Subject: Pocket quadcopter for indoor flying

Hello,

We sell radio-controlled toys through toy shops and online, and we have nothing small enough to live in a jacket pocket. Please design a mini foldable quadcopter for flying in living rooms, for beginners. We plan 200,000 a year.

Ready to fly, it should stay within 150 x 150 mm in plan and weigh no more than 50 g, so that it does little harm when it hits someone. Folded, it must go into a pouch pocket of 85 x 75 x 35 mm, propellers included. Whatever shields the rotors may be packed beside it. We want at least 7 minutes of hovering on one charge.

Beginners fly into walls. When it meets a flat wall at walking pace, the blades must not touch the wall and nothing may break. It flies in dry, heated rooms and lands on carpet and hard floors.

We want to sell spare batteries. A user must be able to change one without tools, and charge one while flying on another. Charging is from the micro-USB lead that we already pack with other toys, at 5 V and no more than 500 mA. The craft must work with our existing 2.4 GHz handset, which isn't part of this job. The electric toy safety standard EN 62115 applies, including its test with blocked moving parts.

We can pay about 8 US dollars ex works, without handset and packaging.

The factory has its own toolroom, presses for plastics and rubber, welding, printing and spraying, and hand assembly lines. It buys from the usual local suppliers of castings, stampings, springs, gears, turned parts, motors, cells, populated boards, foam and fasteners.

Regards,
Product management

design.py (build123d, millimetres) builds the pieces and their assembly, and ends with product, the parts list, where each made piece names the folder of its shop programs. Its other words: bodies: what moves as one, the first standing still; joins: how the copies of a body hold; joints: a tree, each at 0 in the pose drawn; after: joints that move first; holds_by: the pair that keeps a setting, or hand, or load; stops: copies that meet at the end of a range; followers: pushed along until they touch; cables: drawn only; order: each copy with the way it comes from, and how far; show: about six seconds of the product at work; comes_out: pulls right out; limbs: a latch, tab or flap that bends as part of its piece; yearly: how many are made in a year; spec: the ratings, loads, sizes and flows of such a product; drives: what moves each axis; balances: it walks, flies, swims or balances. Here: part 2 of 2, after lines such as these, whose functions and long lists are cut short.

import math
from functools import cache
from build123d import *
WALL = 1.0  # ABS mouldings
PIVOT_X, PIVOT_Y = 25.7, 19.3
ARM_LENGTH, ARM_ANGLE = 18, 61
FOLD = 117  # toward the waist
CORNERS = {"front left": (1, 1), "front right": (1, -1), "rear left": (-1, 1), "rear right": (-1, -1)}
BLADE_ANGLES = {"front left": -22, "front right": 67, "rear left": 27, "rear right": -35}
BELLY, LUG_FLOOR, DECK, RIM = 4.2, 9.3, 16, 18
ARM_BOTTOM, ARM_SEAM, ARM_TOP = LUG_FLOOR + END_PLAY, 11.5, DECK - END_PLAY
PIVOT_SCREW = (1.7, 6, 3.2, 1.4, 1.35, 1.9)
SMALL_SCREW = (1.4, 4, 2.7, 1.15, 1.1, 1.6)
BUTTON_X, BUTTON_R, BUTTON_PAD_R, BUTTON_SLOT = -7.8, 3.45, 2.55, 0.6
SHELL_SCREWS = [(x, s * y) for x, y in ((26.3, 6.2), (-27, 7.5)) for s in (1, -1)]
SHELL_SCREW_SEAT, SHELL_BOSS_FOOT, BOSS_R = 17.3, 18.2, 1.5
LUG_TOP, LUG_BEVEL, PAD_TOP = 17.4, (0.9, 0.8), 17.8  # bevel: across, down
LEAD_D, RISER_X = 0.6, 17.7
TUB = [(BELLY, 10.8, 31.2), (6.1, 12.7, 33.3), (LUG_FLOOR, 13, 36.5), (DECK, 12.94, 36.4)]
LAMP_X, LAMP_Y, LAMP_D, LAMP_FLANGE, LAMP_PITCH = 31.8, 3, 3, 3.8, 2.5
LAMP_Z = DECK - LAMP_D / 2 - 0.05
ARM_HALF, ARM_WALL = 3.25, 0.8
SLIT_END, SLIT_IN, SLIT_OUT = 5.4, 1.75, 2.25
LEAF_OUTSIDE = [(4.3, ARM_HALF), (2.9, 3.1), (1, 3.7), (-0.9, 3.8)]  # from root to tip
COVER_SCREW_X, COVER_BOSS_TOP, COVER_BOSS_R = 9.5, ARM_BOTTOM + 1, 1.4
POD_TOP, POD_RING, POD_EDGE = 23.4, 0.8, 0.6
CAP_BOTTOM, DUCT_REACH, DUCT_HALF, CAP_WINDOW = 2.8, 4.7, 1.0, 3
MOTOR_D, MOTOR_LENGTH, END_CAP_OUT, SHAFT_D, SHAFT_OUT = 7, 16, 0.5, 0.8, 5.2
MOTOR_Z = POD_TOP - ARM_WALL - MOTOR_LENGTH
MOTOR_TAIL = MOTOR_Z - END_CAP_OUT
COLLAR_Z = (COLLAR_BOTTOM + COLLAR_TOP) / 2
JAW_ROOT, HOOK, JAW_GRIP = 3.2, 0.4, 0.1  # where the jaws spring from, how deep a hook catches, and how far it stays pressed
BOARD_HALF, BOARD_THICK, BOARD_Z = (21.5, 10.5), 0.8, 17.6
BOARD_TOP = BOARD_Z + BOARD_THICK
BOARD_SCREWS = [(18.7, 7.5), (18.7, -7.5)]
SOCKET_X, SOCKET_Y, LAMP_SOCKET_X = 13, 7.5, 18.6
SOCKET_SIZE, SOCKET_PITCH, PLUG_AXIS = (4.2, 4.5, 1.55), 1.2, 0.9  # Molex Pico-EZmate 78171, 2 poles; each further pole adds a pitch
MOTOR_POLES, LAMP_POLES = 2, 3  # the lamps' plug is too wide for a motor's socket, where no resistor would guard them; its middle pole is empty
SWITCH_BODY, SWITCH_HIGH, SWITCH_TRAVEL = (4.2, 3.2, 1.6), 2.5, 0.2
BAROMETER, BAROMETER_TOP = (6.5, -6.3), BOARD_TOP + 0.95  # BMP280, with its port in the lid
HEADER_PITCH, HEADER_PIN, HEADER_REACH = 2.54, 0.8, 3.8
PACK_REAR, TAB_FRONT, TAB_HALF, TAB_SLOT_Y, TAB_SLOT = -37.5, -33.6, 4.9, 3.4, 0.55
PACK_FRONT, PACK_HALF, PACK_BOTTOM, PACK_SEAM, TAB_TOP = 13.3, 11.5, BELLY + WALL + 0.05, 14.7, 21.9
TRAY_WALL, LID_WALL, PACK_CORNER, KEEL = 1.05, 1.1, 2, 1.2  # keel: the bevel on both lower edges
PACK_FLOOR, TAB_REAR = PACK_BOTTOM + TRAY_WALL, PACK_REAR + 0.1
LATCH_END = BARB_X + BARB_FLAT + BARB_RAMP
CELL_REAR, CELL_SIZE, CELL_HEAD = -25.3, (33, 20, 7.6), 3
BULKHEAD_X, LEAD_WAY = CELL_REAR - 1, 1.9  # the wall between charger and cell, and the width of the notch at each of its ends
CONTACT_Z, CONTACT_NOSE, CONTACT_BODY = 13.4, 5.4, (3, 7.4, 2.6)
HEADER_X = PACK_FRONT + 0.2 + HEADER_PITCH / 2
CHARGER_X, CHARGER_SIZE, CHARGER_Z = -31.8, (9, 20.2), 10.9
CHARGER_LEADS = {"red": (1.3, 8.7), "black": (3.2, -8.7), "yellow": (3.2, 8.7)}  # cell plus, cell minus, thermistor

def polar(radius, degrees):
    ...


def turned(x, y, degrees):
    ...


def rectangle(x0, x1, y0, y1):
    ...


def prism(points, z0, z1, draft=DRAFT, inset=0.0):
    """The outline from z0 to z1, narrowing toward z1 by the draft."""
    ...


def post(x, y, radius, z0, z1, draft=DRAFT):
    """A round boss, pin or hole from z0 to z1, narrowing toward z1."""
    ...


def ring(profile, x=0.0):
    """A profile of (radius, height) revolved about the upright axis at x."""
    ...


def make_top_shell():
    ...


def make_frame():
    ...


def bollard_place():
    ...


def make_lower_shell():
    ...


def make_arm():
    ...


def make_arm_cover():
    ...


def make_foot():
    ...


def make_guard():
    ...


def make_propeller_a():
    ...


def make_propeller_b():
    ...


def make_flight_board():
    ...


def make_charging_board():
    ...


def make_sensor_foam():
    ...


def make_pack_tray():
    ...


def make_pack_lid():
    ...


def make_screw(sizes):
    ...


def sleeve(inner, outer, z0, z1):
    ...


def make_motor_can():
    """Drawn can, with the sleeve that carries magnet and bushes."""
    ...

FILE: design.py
def make_motor_magnet():
    return sleeve(1, 2.45, 4.5, 14.5)


def make_motor_bush():
    return sleeve(SHAFT_D / 2 + 0.015, 0.75, 0, 1.7)


def make_motor_end_cap():  # with its two brushes
    with BuildPart() as cap:
        add(ring([(0, -END_CAP_OUT), (3.2, -END_CAP_OUT), (3.2, 2.6), (2.5, 2.6), (2.5, 1), (0, 1)]))
        add([prism(rectangle(-2.5, 0.5, 0.72, 0.82), 1.7, 2.4, 0).rotate(Axis.Z, angle) for angle in (0, 180)])
    return cap.part


def make_motor_shaft():
    top = MOTOR_LENGTH + SHAFT_OUT
    with BuildPart() as shaft:
        add(ring([(0, 1.03), (SHAFT_D / 2, 1.03), (SHAFT_D / 2, top - 0.15), (SHAFT_D / 2 - 0.15, top), (0, top)]))
    return shaft.part


def make_motor_winding():  # self-supporting cup on its commutator
    with BuildPart() as cup:
        add(ring([(SHAFT_D / 2, 1.4), (0.7, 1.4), (0.7, 3), (3.05, 3), (3.05, 14.5), (2.6, 14.5), (2.6, 4), (0.7, 4), (0.7, 4.45), (SHAFT_D / 2, 4.45)]))
    return cup.part


def make_lamp():
    with BuildPart() as lamp:
        add([post(0, 0, LAMP_FLANGE / 2, 0, 1, 0), post(0, 0, LAMP_D / 2, 1, 3.7, 0)])
        with Locations((0, 0, 3.7)):
            Sphere(LAMP_D / 2)
        with Locations((LAMP_PITCH / 2, 0, -2), (-LAMP_PITCH / 2, 0, -2)):
            Box(0.5, 0.5, 4)
    return lamp.part


PLUG_PLAN = [(-1.5, -2.52), (1.5, -2.52), (1.5, -0.9), (1.8, -0.9), (1.8, 0), (1.5, 0), (1.5, 1.3), (-1.5, 1.3), (-1.5, 0.6), (-1.8, 0.6), (-1.8, -0.9), (-1.5, -0.9)]


def widened(plan, poles):
    """The plan of a two-pole plug or socket, for so many poles."""
    return [(x + math.copysign((poles - 2) * SOCKET_PITCH / 2, x), y) for x, y in plan]


def make_lead_socket(poles):  # the plug is pressed in from above; its leads leave toward -y
    with BuildPart() as socket:
        add(prism(widened(rectangle(-SOCKET_SIZE[0] / 2, SOCKET_SIZE[0] / 2, -2.52, SOCKET_SIZE[1] - 2.52), poles), 0, SOCKET_SIZE[2], 0))
        add(prism(widened(PLUG_PLAN, poles), 0.35, 2, 0), mode=Mode.SUBTRACT)
    return socket.part


def make_lead_plug(poles):  # keyed by its unequal wings
    with BuildPart() as plug:
        add(prism(widened(PLUG_PLAN, poles), 0.35, SOCKET_SIZE[2], 0, -0.015))
    return plug.part


def make_switch():
    with BuildPart() as switch:
        Box(*SWITCH_BODY, align=(Align.CENTER, Align.CENTER, Align.MIN))
        add(post(0, 0, 0.95, SWITCH_BODY[2], SWITCH_BODY[2] - 0.8 - SWITCH_TRAVEL, 0), mode=Mode.SUBTRACT)
    return switch.part


def make_switch_key():
    with BuildPart() as key:
        add(post(0, 0, 0.9, SWITCH_BODY[2] - 0.8, SWITCH_HIGH, 0))
    return key.part


def make_battery_header():  # hangs under the board, its two pins toward the pack
    drop = CONTACT_Z - BOARD_Z
    with BuildPart() as header:
        Box(HEADER_PITCH, 2 * HEADER_PITCH + 0.3, 1.3 - drop, align=(Align.CENTER, Align.CENTER, Align.MAX))
        for y in (HEADER_PITCH / 2, -HEADER_PITCH / 2):
            add(post(0, y, HEADER_PIN / 2, 0, BOARD_THICK + 0.7, 0))
            with Locations(Location((-HEADER_PITCH / 2, y, drop), (0, -90, 0))):
                add([post(0, 0, HEADER_PIN / 2, 0, HEADER_REACH - 0.3, 0), post(0, 0, HEADER_PIN / 2, HEADER_REACH - 0.3, HEADER_REACH, 35)])
    return header.part


def make_pack_socket():  # about the middle of its face
    with BuildPart() as socket:
        Box(WALL + 1, CONTACT_NOSE, CONTACT_BODY[2], align=(Align.MAX, Align.CENTER, Align.CENTER))
        with Locations((-TRAY_WALL - 0.05, 0, 0)):
            Box(*CONTACT_BODY, align=(Align.MAX, Align.CENTER, Align.CENTER))
        with BuildSketch(Plane.YZ), GridLocations(HEADER_PITCH, 0, 2, 1):
            Circle(HEADER_PIN / 2)
        extrude(amount=-HEADER_REACH + 0.1, mode=Mode.SUBTRACT)
        chamfer(socket.faces().sort_by(Axis.X)[-1].edges().filter_by(GeomType.CIRCLE), 0.4)
    return socket.part


def make_cell():  # pouch, with its protection board and thermistor taped to the front end
    length, width, thick = CELL_SIZE
    with BuildPart() as cell:
        with BuildSketch(Plane.YZ), Locations((0, thick / 2)):
            RectangleRounded(width, thick, 1.2)
        extrude(amount=length - CELL_HEAD)
        with BuildSketch(Plane.YZ.offset(length - CELL_HEAD)), Locations((0, thick / 2)):
            RectangleRounded(width - 1, thick, 0.5)
        extrude(amount=CELL_HEAD)
    return cell.part


# ======================================================================== places
def arm_angle(corner):
    i, j = CORNERS[corner]
    return j * (ARM_ANGLE if i > 0 else 180 - ARM_ANGLE)


def on_arm(corner, along=0.0, z=0.0, across=0.0):
    i, j = CORNERS[corner]
    x, y = turned(along, across, arm_angle(corner))
    return [i * PIVOT_X + x, j * PIVOT_Y + y, z]


def arm_place(corner, along=0.0, z=0.0):
    return Location(on_arm(corner, along, z), arm_angle(corner))


SOCKETS = [((i * SOCKET_X, j * SOCKET_Y), 90 + 90 * j) for i, j in CORNERS.values()]  # of the four motors
LAMP_SOCKET = ((LAMP_SOCKET_X, 0), 90)
CLOCKWISE = [c for c, (i, j) in CORNERS.items() if i == j]
ANTICLOCKWISE = [c for c in CORNERS if c not in CLOCKWISE]
BUSH_HEIGHTS = (4.5, MOTOR_LENGTH - 1.4)

if __name__ == "__main__":
    flipped = Rotation(180, 0, 0)
    pivot_screw, small_screw = make_screw(PIVOT_SCREW), make_screw(SMALL_SCREW)
    can, magnet, bush, end_cap = make_motor_can(), make_motor_magnet(), make_motor_bush(), make_motor_end_cap()
    shaft, winding, lamp = make_motor_shaft(), make_motor_winding(), make_lamp()
    socket, plug = make_lead_socket(MOTOR_POLES), make_lead_plug(MOTOR_POLES)
    lamp_socket_place = Location((*LAMP_SOCKET[0], BOARD_TOP), LAMP_SOCKET[1])
    assembly = Compound(children=[
        Location() * make_lower_shell(),  # Lower shell-1
        Location() * make_frame(),  # Frame-1
        Location() * make_top_shell(),  # Top shell-1
        *[arm_place(c) * make_arm() for c in CORNERS],  # Arm
        *[arm_place(c) * make_arm_cover() for c in CORNERS],  # Arm cover
        *[arm_place(c, ARM_LENGTH) * make_foot() for c in CORNERS],  # Foot
        *[arm_place(c, ARM_LENGTH) * make_guard() for c in CORNERS],  # Guard
        *[Location(on_arm(c, ARM_LENGTH), BLADE_ANGLES[c]) * make_propeller_a() for c in CLOCKWISE],  # Propeller A
        *[Location(on_arm(c, ARM_LENGTH), BLADE_ANGLES[c]) * make_propeller_b() for c in ANTICLOCKWISE],  # Propeller B
        *[arm_place(c, ARM_LENGTH, MOTOR_Z) * can for c in CORNERS],  # Motor can
        *[arm_place(c, ARM_LENGTH, MOTOR_Z) * magnet for c in CORNERS],  # Motor magnet
        *[arm_place(c, ARM_LENGTH, MOTOR_Z + z) * bush for z in BUSH_HEIGHTS for c in CORNERS],  # Motor bush
        *[arm_place(c, ARM_LENGTH, MOTOR_Z) * end_cap for c in CORNERS],  # Motor end cap
        *[arm_place(c, ARM_LENGTH, MOTOR_Z) * shaft for c in CORNERS],  # Motor shaft
        *[arm_place(c, ARM_LENGTH, MOTOR_Z) * winding for c in CORNERS],  # Motor winding
        *[arm_place(c, 0, PAD_TOP) * pivot_screw for c in CORNERS],  # Pivot screw
        *[arm_place(c, COVER_SCREW_X, ARM_BOTTOM) * flipped * small_screw for c in CORNERS],  # Cover screw
        *[Location((x, y, SHELL_SCREW_SEAT)) * flipped * small_screw for x, y in SHELL_SCREWS],  # Shell screw
        *[Location((x, y, BOARD_TOP)) * small_screw for x, y in BOARD_SCREWS],  # Board screw
        Location((0, 0, BOARD_Z)) * make_flight_board(),  # Flight board-1
        Location((BUTTON_X, 0, BOARD_TOP)) * make_switch(),  # Power switch-1
        Location((BUTTON_X, 0, BOARD_TOP)) * make_switch_key(),  # Switch key-1
        Location((HEADER_X, 0, BOARD_Z)) * make_battery_header(),  # Battery header-1
        Location((*BAROMETER, BAROMETER_TOP)) * make_sensor_foam(),  # Sensor foam-1
        *[Location((*at, BOARD_TOP), angle) * socket for at, angle in SOCKETS],  # Lead socket
        *[Location((*at, BOARD_TOP), angle) * plug for at, angle in SOCKETS],  # Lead plug
        lamp_socket_place * make_lead_socket(LAMP_POLES),  # Lamp socket-1
        lamp_socket_place * make_lead_plug(LAMP_POLES),  # Lamp plug-1
        *[Location((LAMP_X, s * LAMP_Y, LAMP_Z), (0, 90, 90)) * lamp for s in (1, -1)],  # Nose lamp
        Location() * make_pack_tray(),  # Pack tray-1
        Location() * make_pack_lid(),  # Pack lid-1
        Location((CELL_REAR, 0, PACK_FLOOR)) * make_cell(),  # Cell-1
        Location((PACK_FRONT, 0, CONTACT_Z)) * make_pack_socket(),  # Pack socket-1
        Location((CHARGER_X, 0, CHARGER_Z)) * make_charging_board(),  # Charging board-1
    ])

# ======================================================================== product
MOTOR = "coreless motor 716, 3.7 V 5 W, 14000 rpm a volt, 0.8 shaft (two clockwise, two anticlockwise)"
SWITCH = "tactile switch PTS810, 4.2 x 3.2 x 2.5, 16 V 50 mA"
BLACK = "#1c1c1e plastic"


def made(folder, material, finish=BLACK):
    return {"folder": folder, "material": material, "finish": finish}


def bought(name, material, finish, grams):
    return {"bought": name, "material": material, "finish": finish, "grams": grams}


UP, DOWN, FORWARD, BACK = [0, 0, 1], [0, 0, -1], [1, 0, 0], [-1, 0, 0]
NUMBER = {c: n for n, c in enumerate(CORNERS, 1)}
PROPELLER = {c: f"Propeller {kind}-{n}" for kind, some in (("A", CLOCKWISE), ("B", ANTICLOCKWISE)) for n, c in enumerate(some, 1)}
HAND = {c: i * j for c, (i, j) in CORNERS.items()}  # 1: the arm folds anticlockwise and its rotor turns clockwise
PACK = ["Pack tray-1", "Pack lid-1", "Cell-1", "Pack socket-1", "Charging board-1"]
PACK_TRAVEL, GUARD_TRAVEL, LATCH_TURN = 52, 14, 5.5


def stator(c):
    n = NUMBER[c]
    return [f"Motor can-{n}", f"Motor magnet-{n}", f"Motor bush-{n}", f"Motor bush-{n + 4}", f"Motor end cap-{n}"]


def rotor(c):
    return [f"Motor shaft-{NUMBER[c]}", f"Motor winding-{NUMBER[c]}"]


def outward(c):
    return [*polar(1, arm_angle(c)), 0]


def motor_lead(c, side):
    """From the motor's tail up the duct, through the arm's keeper, past the pivot's waist side, behind the bollard, and up the outside of the bay's
    wall to its plug. side 1 lies over side -1. When the arm folds, the pair rolls into a loop of radius 2 in the pocket under the sleeve."""
    (i, j), hand, apart = CORNERS[c], HAND[c], side * (LEAD_D / 2 + 0.01)
    low, lane, duct_x = (ARM_BOTTOM + ARM_WALL + ARM_SEAM) / 2 + apart, COVER_BOSS_R + LEAD_D / 2, ARM_LENGTH - 4.2
    in_arm = [((ARM_LENGTH + 0.2, -apart, MOTOR_TAIL), (0, 0, -1)), ((ARM_LENGTH - 2, -apart, CAP_BOTTOM + ARM_WALL + 0.35), (-1, 0, 0)),
              ((duct_x, -apart, MOTOR_TAIL), (0, 0, 1)), ((duct_x, 0.3 - apart, low - 0.7), (0, 0.1, 1)),
              ((duct_x - 2, 1.35 - apart / 2, low + 1.55), (-1, 0.35, 0.15)), ((COVER_SCREW_X, lane, low + 1.35), (-1, 0.03, -0.3)),
              ((SLIT_END + 0.4, lane + 0.2, low), (-1, 0.1, 0))]
    (bx, by), y, z = bollard_place(), TUB[2][1] + LEAD_D / 2 + 0.02, BOARD_TOP + PLUG_AXIS
    bx, by, bend = PIVOT_X + bx, PIVOT_Y + by, 2.1
    in_body = [((bx + 2.1, by - 0.3, low), (-0.45, -0.9, 0)), ((bx + 0.1 + 0.6 * apart, y, low + 0.9 - 0.2 * apart), (-1, 0, 0.8)),
               ((RISER_X + apart, y, DECK - 1.6), (0, 0, 1)), ((RISER_X + apart - 0.1, y - 0.1 - apart / 4, DECK + 0.8), (-0.15, -0.25, 1)),
               ((RISER_X - bend - 0.3 + 0.6 * apart, SOCKET_Y + 4.7 - apart, z - 0.45 - 0.2 * apart), (-1, -0.15, 0.2)),
               ((SOCKET_X + side * SOCKET_PITCH / 2, SOCKET_Y + 2.5, z), (-0.2, -1, 0))]
    plus = side == hand  # pin 1 of every socket carries VBAT: red on a clockwise motor, white on an anticlockwise one
    colour = {1: "red" if plus else "blue", -1: "white" if plus else "black"}[hand]
    return {"d": LEAD_D, "finish": f"{colour} plastic", "through": [
        *([f"arm {c}", on_arm(c, s, h, hand * t), [*turned(u, hand * v, arm_angle(c)), w]] for (s, t, h), (u, v, w) in in_arm),
        *(["body", [i * x, j * y, z], [i * u, j * v, w]] for (x, y, z), (u, v, w) in in_body)]}


def lamp_leads(pole):
    """One wire from the plug to the nearer lamp's leg, and a link soldered from that leg to the other lamp's."""
    z, link_x = BOARD_TOP + PLUG_AXIS, LAMP_X - 3 + 0.4 * pole
    near, far = (s * pole * LAMP_Y + pole * LAMP_PITCH / 2 for s in (-1, 1))
    feed = [([LAMP_SOCKET_X + 2.5, -pole * SOCKET_PITCH, z], FORWARD), ([24.3, 0.8 * near, DECK + 0.7], [0.5, 0.1 * near, -1]),
            ([LAMP_X - 3.9, near, LAMP_Z], FORWARD)]
    link = [([link_x, near, LAMP_Z - 0.2], DOWN), ([link_x, (near + far) / 2, LAMP_Z - 3.2], [0, pole, 0]), ([link_x, far, LAMP_Z - 0.2], UP)]
    return [{"d": 0.5, "finish": "red plastic" if pole > 0 else "black plastic", "through": [["body", *p] for p in way]} for way in (feed, link)]


def power_lead(side):
    front = CELL_REAR + CELL_SIZE[0]
    way = [([front, side * 7.4, CONTACT_Z], FORWARD), ([front + 3, side * 4.4, CONTACT_Z], [0, -side, 0]),
           ([front + 3, side * CONTACT_BODY[1] / 2, CONTACT_Z], [0, -side, 0])]
    return {"d": 0.9, "finish": "red plastic" if side > 0 else "black plastic", "through": [["pack", *p] for p in way]}


def charger_lead(colour):
    """From the cell's protection board along the tray's upper corner, where the pouch doesn't swell, and through the bulkhead's notch."""
    (x, y), head, z = CHARGER_LEADS[colour], CELL_REAR + CELL_SIZE[0] - CELL_HEAD / 2, PACK_SEAM - 0.45
    lane = math.copysign(PACK_HALF - TRAY_WALL - (1.1 if colour == "yellow" else 0.4), y)
    way = [([head, lane - math.copysign(0.8, y), PACK_FLOOR + CELL_SIZE[2]], [-1, math.copysign(0.4, y), 0.3]), ([head - 4, lane, z], BACK),
           ([BULKHEAD_X + 0.5, lane, z], BACK), ([CHARGER_X + x, y, CHARGER_Z + BOARD_THICK], [-0.2, 0.15 * (y - lane), -1])]
    return {"d": LEAD_D, "finish": f"{colour} plastic", "through": [["pack", *p] for p in way]}


def arm_steps(c):
    n = NUMBER[c]
    return [{"group": f"arm {c}", "steps": [
        {"put": [f"Arm-{n}"]},
        {"put": stator(c) + rotor(c), "from": DOWN, "travel": 20},
        {"put": [f"Arm cover-{n}"], "from": DOWN, "travel": 12},
        {"put": [f"Cover screw-{n}"], "from": DOWN, "travel": 12},
        {"put": [f"Foot-{n}"], "from": DOWN, "travel": 5}]},
        {"put": [f"@arm {c}"], "from": UP, "travel": 20}]


def copies(name, count):
    return [f"{name}-{n}" for n in range(1, count + 1)]


def rotors(turns, folded=0):
    """All four rotors after so many turns, their blades lying as they must for folding."""
    return {f"rotor {c}": -HAND[c] * (360 * turns + folded) + 30 * CORNERS[c][1] - BLADE_ANGLES[c] for c in CORNERS}


def folds(angle):
    return {f"fold {c}": HAND[c] * angle for c in CORNERS}


def guards(off):
    return {f"guard {c}": off for c in CORNERS}


product = {
    "name": "Mini foldable indoor quadcopter",
    "yearly": 200000,
    "pieces": {
        "Top shell": made("top_shell", "ABS"),
        "Frame": made("frame", "ABS"),
        "Lower shell": made("lower_shell", "ABS"),
        "Arm": made("arm", "PA6"),
        "Arm cover": made("arm_cover", "PA6"),
        "Foot": made("foot", "silicone", "black rubber"),
        "Guard": made("guard", "PP"),
        "Propeller A": made("propeller_a", "PA6"),
        "Propeller B": made("propeller_b", "PA6"),
        "Pack tray": made("pack_tray", "ABS"),
        "Pack lid": made("pack_lid", "ABS"),
        "Flight board": made("flight_board", "FR4", "black plastic"),
        "Charging board": made("charging_board", "FR4", "black plastic"),
        "Sensor foam": made("sensor_foam", "foam", "dark grey foam"),
        "Motor can": bought(MOTOR, "steel", "nickel", 0.95),
        "Motor magnet": bought(MOTOR, "neodymium magnet", "dark grey paint", 1.05),
        "Motor bush": bought(MOTOR, "sintered bronze", "bronze", 0.015),
        "Motor end cap": bought(MOTOR, "PA6", "white plastic", 0.07),
        "Motor shaft": bought(MOTOR, "steel", "steel", 0.08),
        "Motor winding": bought(MOTOR, "copper", "copper", 0.42),
        "Pivot screw": {"bought": "TAPPING 1.7x6", "finish": "nickel"},
        "Cover screw": {"bought": "TAPPING 1.4x4", "finish": "nickel"},
        "Shell screw": {"bought": "TAPPING 1.4x4", "finish": "nickel"},
        "Board screw": {"bought": "TAPPING 1.4x4", "finish": "nickel"},
        "Power switch": bought(SWITCH, "PA6", "steel", 0.04),
        "Switch key": bought(SWITCH, "PA6", "black plastic", 0.01),
        "Battery header": bought("right-angle power header, 2 poles, 2.54 pitch, 6 A", "PA6", "black plastic", 0.15),
        "Pack socket": bought("power socket, 2 poles, 2.54 pitch, 6 A", "PA6", "red plastic", 0.12),
        "Lead socket": bought("Pico-EZmate socket 78171-0002, 2 poles, 3 A", "PA6", "white plastic", 0.03),
        "Lead plug": bought("Pico-EZmate plug 78172-0002, 2 poles, 3 A", "PA6", "black plastic", 0.03),
        "Lamp socket": bought("Pico-EZmate socket 78171-0003, 3 poles, 3 A", "PA6", "white plastic", 0.04),
        "Lamp plug": bought("Pico-EZmate plug 78172-0003, 3 poles, 3 A", "PA6", "black plastic", 0.04),
        "Nose lamp": {"bought": "LED 3", "finish": "clear"},
        "Cell": bought("LiPo cell 762030, 3.7 V 380 mAh 25C, with protection board and 10k thermistor on the pouch, three wires", "lithium polymer", "aluminium", 9.8),
    },
    "bodies": {
        "body": ["Lower shell-1", "Frame-1", "Top shell-1"],
        "pack": PACK,
        "key": ["Switch key-1"],
        **{f"arm {c}": [f"Arm-{n}", f"Arm cover-{n}", f"Cover screw-{n}", f"Foot-{n}", *stator(c)] for c, n in NUMBER.items()},
        **{f"propeller {c}": [PROPELLER[c], *rotor(c)] for c in CORNERS},
        **{f"hoop {c}": [f"Guard-{n}"] for c, n in NUMBER.items()},
    },
    "joins": [
        *([f"Motor can-{n}", f"Arm-{n}", "press"] for n in NUMBER.values()),
        *([f"Foot-{n}", f"Arm cover-{n}", "press"] for n in NUMBER.values()),
        *([PROPELLER[c], f"Motor shaft-{n}", "press"] for c, n in NUMBER.items()),
        *([part, "Flight board-1", "solder"] for part in ["Power switch-1", "Battery header-1", *copies("Lead socket", 4), "Lamp socket-1"]),
        # A plug is pressed down into its socket, where small locking bumps hold it
        *([plug, socket, "press"] for plug, socket in zip(copies("Lead plug", 4), copies("Lead socket", 4))),
        ["Lamp plug-1", "Lamp socket-1", "press"],
        ["Sensor foam-1", "Top shell-1", "press"],
        ["Cell-1", "Pack tray-1", "glue"],  # by double-sided tape
        ["Pack lid-1", "Pack tray-1", "weld"],  # ultrasonic; the ridge that melts away is left off
    ],
    "joints": [
        *({"name": f"fold {c}", "type": "hinge", "on": "body", "moves": f"arm {c}", "at": on_arm(c, 0, ARM_SEAM), "axis": UP,
           "range": sorted([0, HAND[c] * FOLD]), "after": {f"guard {c}": GUARD_TRAVEL}, "holds_by": [f"Arm-{n}", "Frame-1"]} for c, n in NUMBER.items()),
        *({"name": f"rotor {c}", "type": "hinge", "on": f"arm {c}", "moves": f"propeller {c}", "at": on_arm(c, ARM_LENGTH, POD_TOP), "axis": UP} for c in CORNERS),
        # A guard clips to its arm's pod. It is pulled off and laid aside before the arm folds, so its slide is put on the body
        *({"name": f"guard {c}", "type": "slide", "on": "body", "moves": f"hoop {c}", "at": on_arm(c, ARM_LENGTH, COLLAR_Z), "axis": outward(c),
           "range": [0, GUARD_TRAVEL], "comes_out": True, "holds_by": [f"Guard-{n}", f"Arm-{n}"]} for c, n in NUMBER.items()),
        {"name": "pack slide", "type": "slide", "on": "body", "moves": "pack", "at": [0, 0, PACK_BOTTOM], "axis": BACK, "range": [0, PACK_TRAVEL],
         "comes_out": True, "after": {"latch": LATCH_TURN}, "holds_by": ["Pack lid-1", "Top shell-1"]},
        # A finger bends the top shell's tongue by 0.45 with 3 N, and the tongue's pin pushes the key down; only the key moves here
        {"name": "power button", "type": "slide", "on": "body", "moves": "key", "at": [BUTTON_X, 0, BOARD_TOP + SWITCH_BODY[2]], "axis": DOWN,
         "range": [0, SWITCH_TRAVEL], "holds_by": ["Switch key-1", "Power switch-1"]},
    ],
    "stops": [
        *({"joint": f"fold {c}", "at": at, "between": [f"{piece}-{n}", "Lower shell-1"]} for c, n in NUMBER.items()
          for piece, at in (("Arm cover", 0), ("Arm", HAND[c] * FOLD))),
        *({"joint": f"guard {c}", "at": 0, "between": [f"Guard-{n}", f"Arm-{n}"]} for c, n in NUMBER.items()),
        {"joint": "pack slide", "at": 0, "between": ["Pack tray-1", "Lower shell-1"]},
    ],
    "limbs": [
        {"name": "latch", "of": "Pack lid-1", "box": [[PACK_REAR - 0.1, -TAB_HALF - 0.1, RIM], [LATCH_END + 0.3, TAB_HALF + 0.1, 23]],
         "at": [TAB_REAR + LID_WALL / 2, 0, RIM], "axis": [0, 1, 0], "range": [0, LATCH_TURN]},
        *({"name": f"leaf {c} {k}", "of": f"Arm-{n}", "box": [[-2, min(s * 2, s * 4.8), ARM_SEAM - 0.1], [LEAF_OUTSIDE[0][0], max(s * 2, s * 4.8), ARM_TOP + 0.1]],
           "at": on_arm(c, LEAF_OUTSIDE[0][0], ARM_SEAM, s * (SLIT_OUT + ARM_HALF) / 2), "axis": [0, 0, -s], "range": [0, 6]}
          for c, n in NUMBER.items() for k, s in ((1, 1), (2, -1))),
        *({"name": f"jaw {c} {k}", "of": f"Guard-{n}", "box": [[-4.5, min(s * 2.8, s * 6.5), ARM_SEAM], [JAW_ROOT, max(s * 2.8, s * 6.5), ARM_TOP]],
           "at": on_arm(c, ARM_LENGTH + JAW_ROOT, COLLAR_Z, s * 3.9), "axis": [0, 0, -s], "range": [0, 5.4]} for c, n in NUMBER.items() for k, s in ((1, 1), (2, -1))),
    ],
    "followers": [
        *({"joint": f"leaf {c} {k}", "between": [f"leaf {c} {k}", "Frame-1"], "toward": -1} for c in CORNERS for k in (1, 2)),
        *({"joint": f"jaw {c} {k}", "between": [f"jaw {c} {k}", f"Arm-{n}"], "toward": -1} for c, n in NUMBER.items() for k in (1, 2)),
    ],
    # A 716 motor gives 0.68 mN m an ampere. Its propeller asks 0.45 mN m at hover (25,000 rpm) and 0.7 at 30,000 rpm; 1.4 A gives 0.9 to speed up with.
    "drives": [{"joint": f"rotor {c}", "by": [f"Motor can-{n}", f"Motor shaft-{n}"], "rated": 0.0006, "peak": 0.0009, "speed": 180000, "brake": False}
               for c, n in NUMBER.items()],
    "balances": True,
    # Supply rails
    #   VBAT 3.7 V (3.4 to 4.2), 2.4 A at hover, 5.6 A at most: cell and its protection > 0.9 leads > pack socket > battery header J1 > shunt R13 >
    #   inner plane, and back through the ground plane.
    #   +3V0 3.0 V, 40 mA: regulator U5 from VBAT, for controller U1, gyro U2, radio U3, barometer U4 and current amplifier U6.
    #   VBUS 5 V, 0.3 A: USB socket on the charging board > charger > 0.6 leads > cell; a third lead brings the thermistor on the pouch.
    # Loads and inputs
    #   Four motors, 1.4 A each on a full cell: MOSFETs Q1 to Q4 (5 A) with flywheel diodes > sockets J2 to J5 (3 A) > two 0.6 leads through each arm.
    #   Blocked rotor: shunt R13 > amplifier U6 (0.25 V an ampere) > U1, read every millisecond. Over 6 A cuts all four gates at once; so does 0.5 A
    #   more than the throttles account for, after 0.2 s, in which a stalled winding warms by 15 K.
    #   Two nose lamps, 15 mA together: Q5, its gate pull-down and its resistor > three-pole socket J6 > 0.5 leads, linked from lamp to lamp.
    #   The 380 mAh cell hovers the craft for about 7.6 minutes; four rotors lift about 65 g at full throttle, with 0.1 ohm in the supply.
    #   Power button: switch SW1 wakes the controller; held, it pulls all four gates low and so stops the motors. No brakes, encoders or fans.
    "cables": [
        *(motor_lead(c, side) for c in CORNERS for side in (1, -1)),
        *lamp_leads(1), *lamp_leads(-1),
        power_lead(1), power_lead(-1), *(charger_lead(colour) for colour in CHARGER_LEADS),
    ],

    "order": [
        {"put": ["Lower shell-1"]},
        *(step for c in CORNERS for step in arm_steps(c)),
        {"put": copies("Nose lamp", 2), "from": UP, "travel": 8},
        {"group": "board", "steps": [
            {"put": ["Flight board-1"]},
            {"put": ["Power switch-1", "Switch key-1"], "from": UP, "travel": 5},
            {"put": [*copies("Lead socket", 4), "Lamp socket-1"], "from": UP, "travel": 5},
            {"put": ["Battery header-1"], "from": DOWN, "travel": 5}]},
        # Each pair of motor leads is dropped in behind its bollard, and its plug laid over the bay; the frame's open notches come down round them
        {"put": ["Frame-1"], "from": UP, "travel": 15},
        {"put": copies("Pivot screw", 4), "from": UP, "travel": 15},
        {"put": ["@board"], "from": UP, "travel": 15},
        {"put": copies("Board screw", 2), "from": UP, "travel": 10},
        {"put": [*copies("Lead plug", 4), "Lamp plug-1"], "from": UP, "travel": 8},
        {"group": "top", "steps": [{"put": ["Top shell-1"]}, {"put": ["Sensor foam-1"], "from": DOWN, "travel": 6}]},
        {"put": ["@top"], "from": UP, "travel": 15},
        {"put": copies("Shell screw", 4), "from": DOWN, "travel": 22},
        {"group": "pack", "steps": [
            {"put": ["Pack tray-1"]},
            {"put": ["Cell-1", "Pack socket-1", "Charging board-1"], "from": UP, "travel": 12},
            {"put": ["Pack lid-1"], "from": UP, "travel": 8}]},
        {"put": ["@pack"], "from": BACK, "travel": PACK_TRAVEL},
        {"put": list(PROPELLER.values()), "from": UP, "travel": 10},
        *({"put": [f"Guard-{n}"], "from": outward(c), "travel": GUARD_TRAVEL} for c, n in NUMBER.items()),
    ],
    "show": [
        {"move": {"power button": SWITCH_TRAVEL}, "seconds": 0.15},
        {"move": {"power button": 0}, "light": True, "seconds": 0.15},
        {"move": rotors(8), "seconds": 2.5, "steady": True},
        {"move": guards(GUARD_TRAVEL), "seconds": 0.6},
        {"move": {**folds(FOLD), **rotors(8, FOLD)}, "seconds": 1.2},
        {"move": {**folds(0), **rotors(8)}, "seconds": 1.0},
        {"move": guards(0), "seconds": 0.5},
    ],
    "spec": {"grams": 38, "volts": 3.7},
}
